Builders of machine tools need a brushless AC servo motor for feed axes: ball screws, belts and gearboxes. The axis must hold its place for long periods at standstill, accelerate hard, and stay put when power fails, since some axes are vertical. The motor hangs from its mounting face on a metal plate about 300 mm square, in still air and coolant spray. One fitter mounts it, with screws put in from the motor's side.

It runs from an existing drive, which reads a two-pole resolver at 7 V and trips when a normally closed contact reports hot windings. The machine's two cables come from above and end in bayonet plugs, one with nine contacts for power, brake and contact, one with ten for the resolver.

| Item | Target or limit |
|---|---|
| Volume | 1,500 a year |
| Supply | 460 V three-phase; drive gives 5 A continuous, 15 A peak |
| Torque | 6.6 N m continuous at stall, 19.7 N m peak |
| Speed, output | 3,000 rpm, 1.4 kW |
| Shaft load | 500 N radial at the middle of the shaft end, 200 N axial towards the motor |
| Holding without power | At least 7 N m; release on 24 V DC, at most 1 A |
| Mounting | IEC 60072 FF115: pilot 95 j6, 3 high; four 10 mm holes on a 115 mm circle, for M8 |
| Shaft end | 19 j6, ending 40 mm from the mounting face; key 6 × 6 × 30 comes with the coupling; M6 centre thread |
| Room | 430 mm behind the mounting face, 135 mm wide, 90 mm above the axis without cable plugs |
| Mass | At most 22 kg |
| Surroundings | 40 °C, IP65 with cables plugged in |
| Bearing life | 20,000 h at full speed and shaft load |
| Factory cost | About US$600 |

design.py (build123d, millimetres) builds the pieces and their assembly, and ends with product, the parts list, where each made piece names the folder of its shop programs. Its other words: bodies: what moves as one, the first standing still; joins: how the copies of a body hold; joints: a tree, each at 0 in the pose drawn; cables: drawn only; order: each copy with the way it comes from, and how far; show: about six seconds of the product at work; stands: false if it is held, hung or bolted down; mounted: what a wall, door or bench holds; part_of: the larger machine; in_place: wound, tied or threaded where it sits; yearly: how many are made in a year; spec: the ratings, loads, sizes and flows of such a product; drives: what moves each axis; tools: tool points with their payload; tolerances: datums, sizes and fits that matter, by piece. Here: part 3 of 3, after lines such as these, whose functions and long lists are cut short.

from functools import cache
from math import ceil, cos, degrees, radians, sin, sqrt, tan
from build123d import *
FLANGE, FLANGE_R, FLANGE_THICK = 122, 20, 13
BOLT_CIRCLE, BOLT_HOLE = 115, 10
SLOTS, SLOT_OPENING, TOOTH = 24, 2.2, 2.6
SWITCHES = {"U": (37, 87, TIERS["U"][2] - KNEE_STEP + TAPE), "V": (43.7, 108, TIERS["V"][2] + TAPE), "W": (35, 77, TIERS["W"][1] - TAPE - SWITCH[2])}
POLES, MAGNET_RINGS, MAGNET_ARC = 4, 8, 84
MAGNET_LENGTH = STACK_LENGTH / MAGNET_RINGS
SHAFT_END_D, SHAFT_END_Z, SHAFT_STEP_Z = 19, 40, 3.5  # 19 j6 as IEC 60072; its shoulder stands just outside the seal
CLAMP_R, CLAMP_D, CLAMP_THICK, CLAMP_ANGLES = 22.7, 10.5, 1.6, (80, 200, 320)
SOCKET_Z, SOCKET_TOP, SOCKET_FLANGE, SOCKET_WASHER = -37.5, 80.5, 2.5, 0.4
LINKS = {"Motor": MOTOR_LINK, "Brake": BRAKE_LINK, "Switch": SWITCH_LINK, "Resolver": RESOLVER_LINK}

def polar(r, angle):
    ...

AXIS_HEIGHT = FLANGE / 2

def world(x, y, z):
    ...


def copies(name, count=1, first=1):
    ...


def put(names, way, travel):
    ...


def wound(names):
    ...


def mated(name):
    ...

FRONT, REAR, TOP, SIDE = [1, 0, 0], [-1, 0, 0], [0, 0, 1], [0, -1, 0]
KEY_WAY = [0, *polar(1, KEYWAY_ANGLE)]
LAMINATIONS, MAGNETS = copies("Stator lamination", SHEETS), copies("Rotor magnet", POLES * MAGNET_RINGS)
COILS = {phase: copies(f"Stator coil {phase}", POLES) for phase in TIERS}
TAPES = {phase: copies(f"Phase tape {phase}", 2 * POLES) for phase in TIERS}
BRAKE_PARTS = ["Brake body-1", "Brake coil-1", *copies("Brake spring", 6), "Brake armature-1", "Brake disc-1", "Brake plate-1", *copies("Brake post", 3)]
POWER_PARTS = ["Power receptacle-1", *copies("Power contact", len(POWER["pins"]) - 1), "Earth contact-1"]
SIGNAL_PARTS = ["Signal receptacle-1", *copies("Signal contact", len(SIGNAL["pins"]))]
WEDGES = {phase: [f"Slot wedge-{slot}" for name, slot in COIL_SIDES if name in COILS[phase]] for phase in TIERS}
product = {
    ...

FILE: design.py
    "order": [
        {"group": "stator", "steps": [
            {"put": LAMINATIONS[:1]},
            *[put(sheet, FRONT, 5) for sheet in LAMINATIONS[1:]],
            put(copies("Slot liner", SLOTS), FRONT, 210),
            wound(COILS["U"]), put(WEDGES["U"], FRONT, 235), wound(TAPES["U"]), put("Thermal switch-1", REAR, 15),
            wound(COILS["V"]), put(WEDGES["V"], FRONT, 235), wound(TAPES["V"]), put("Thermal switch-2", REAR, 15),
            wound(COILS["W"]), put(WEDGES["W"], FRONT, 235), wound(TAPES["W"]),
            {"put": ["Thermal switch-3"], "path": [[0, *polar(-20, SWITCHES["W"][1])], [-20, 0, 0]]}]},
        {"group": "front end", "steps": [
            {"put": ["Front shield-1"]},
            put(["Front bearing outer ring-1", "Front bearing inner ring-1"], REAR, 60),
            put("Bearing retainer-1", REAR, 45),
            put(copies("Bonded seal", 2), FRONT, 15), put(copies("Retainer screw", 2), FRONT, 40)]},
        {"group": "rotor", "steps": [
            {"put": ["Shaft-1"]},
            put("Balance ring-1", FRONT, 120),
            *[put(MAGNETS[k:k + POLES], REAR, 320 - k // POLES * MAGNET_LENGTH) for k in range(0, len(MAGNETS), POLES)],
            put("Balance ring-2", REAR, 120),
            wound(["Rotor band-1"]),
            put("Hub key-1", KEY_WAY, 25), put("Brake hub-1", REAR, 90), put("Hub circlip-1", REAR, 75),
            put(["Rear bearing inner ring-1", "Rear bearing outer ring-1"], REAR, 45), put("Resolver key-1", KEY_WAY, 25),
            put("@front end", FRONT, 105), put("Bearing circlip-1", FRONT, 55)]},
        {"group": "power socket", "steps": [{"put": POWER_PARTS}, put("Power O-ring-1", TOP, 20)]},
        {"group": "signal socket", "steps": [{"put": SIGNAL_PARTS}, put("Signal O-ring-1", TOP, 20)]},
        # The brake is built into its shield on the bench, and tried there; its springs then hold the disc where a mandrel centred it.
        {"group": "brake", "steps": [{"put": BRAKE_PARTS}, put("Dowel-2", REAR, 15)]},
        {"group": "rear end", "steps": [
            {"put": ["Rear shield-1"]},
            put("Window grommet-1", FRONT, 35), put("Wave spring-1", FRONT, 40),
            put("@brake", FRONT, 30), put(copies("Brake screw", 3), REAR, 55)]},
        {"put": ["Housing-1"]},
        put("Dowel-1", REAR, 15),
        put("@stator", FRONT, 250), put("Stator pin-1", FRONT, 40),
        put("@rotor", FRONT, 345),
        put(copies("Tie screw", 8), FRONT, 75),
        # The stator's plugs go through the window first; the shaft is turned until its hub enters the disc.
        put("@rear end", REAR, 90),
        put(copies("Tie screw", 4, 9), REAR, 75),
        put(["Resolver stator-1", "Resolver rotor-1"], REAR, 30),
        put("Resolver washer-1", REAR, 15), put("Resolver nut-1", REAR, 15),
        *[{"put": [name], "path": [[0, *polar(1.5, a)], [-30, 0, 0]]} for name, a in zip(copies("Resolver clamp", 3), CLAMP_ANGLES)],
        put(copies("Clamp screw", 3), REAR, 35),
        # Each receptacle comes with its pigtails; their sockets and ring terminals drop through its well, and are fitted from behind.
        put(["Power gasket-1", "Signal gasket-1"], TOP, 10),
        put("@power socket", TOP, 20), put("@signal socket", TOP, 20),
        put(copies("Receptacle washer", 8), TOP, 20), put(copies("Receptacle screw", 8), TOP, 30),
        put(copies("Earth terminal", 2), REAR, 30), put(copies("Earth washer", 2), REAR, 30), put(copies("Earth screw", 2), REAR, 35),
        *[put(mated(name), REAR, 45) for name in LINKS],
        # Phasing: with the brake released and 5 A from U to V, the resolver's stator is turned to zero sine; only then are its clamps tightened and locked.
        {"group": "cover", "steps": [{"put": ["Rear cover-1"]}, put("Cover O-ring-1", FRONT, 10)]},
        put("@cover", REAR, 15), put(copies("Cover screw", 4), REAR, 20),
        put("Shaft seal-1", FRONT, 50),  # over a sleeve that covers keyway and shoulder
        {"put": [*copies("Front sealant", 4), *copies("Rear sealant", 2)], "in_place": "poured"},
        put(copies("Inspection plug", 2), TOP, 15),
        put("Nameplate-1", SIDE, 10), put(copies("Drive screw", 4), SIDE, 10), put("Label-1", SIDE, 15), put("Warning label-1", [0, 1, 0], 15),
    ],
    "show": [{"move": {"shaft": 90}, "seconds": 0.8}, {"move": {"shaft": 180}, "seconds": 0.8}, {"move": {"shaft": 1260}, "seconds": 2.4, "steady": True}, {"move": {"shaft": 0}, "seconds": 2}],
    "stands": False,
    "mounted": ["Front shield-1"],
    "part_of": "machine tool feed axis",
    "spec": {
        "size": [430, FLANGE, AXIS_HEIGHT + SOCKET_TOP], "grams": 18200, "volts": 460, "watts": 1400, "ip": 65,
        "mates": [["Front shield-1", f"PCD {BOLT_CIRCLE}"]],
        "loads": [{"on": "Shaft-1", "newtons": 500, "way": [0, 0, -1], "at": world(0, 0, SHAFT_END_Z / 2)}, {"on": "Shaft-1", "newtons": 200, "way": REAR, "at": world(0, 0, SHAFT_END_Z)},
                  {"joint": "shaft", "newton_metres": 19.7}],
    },
}
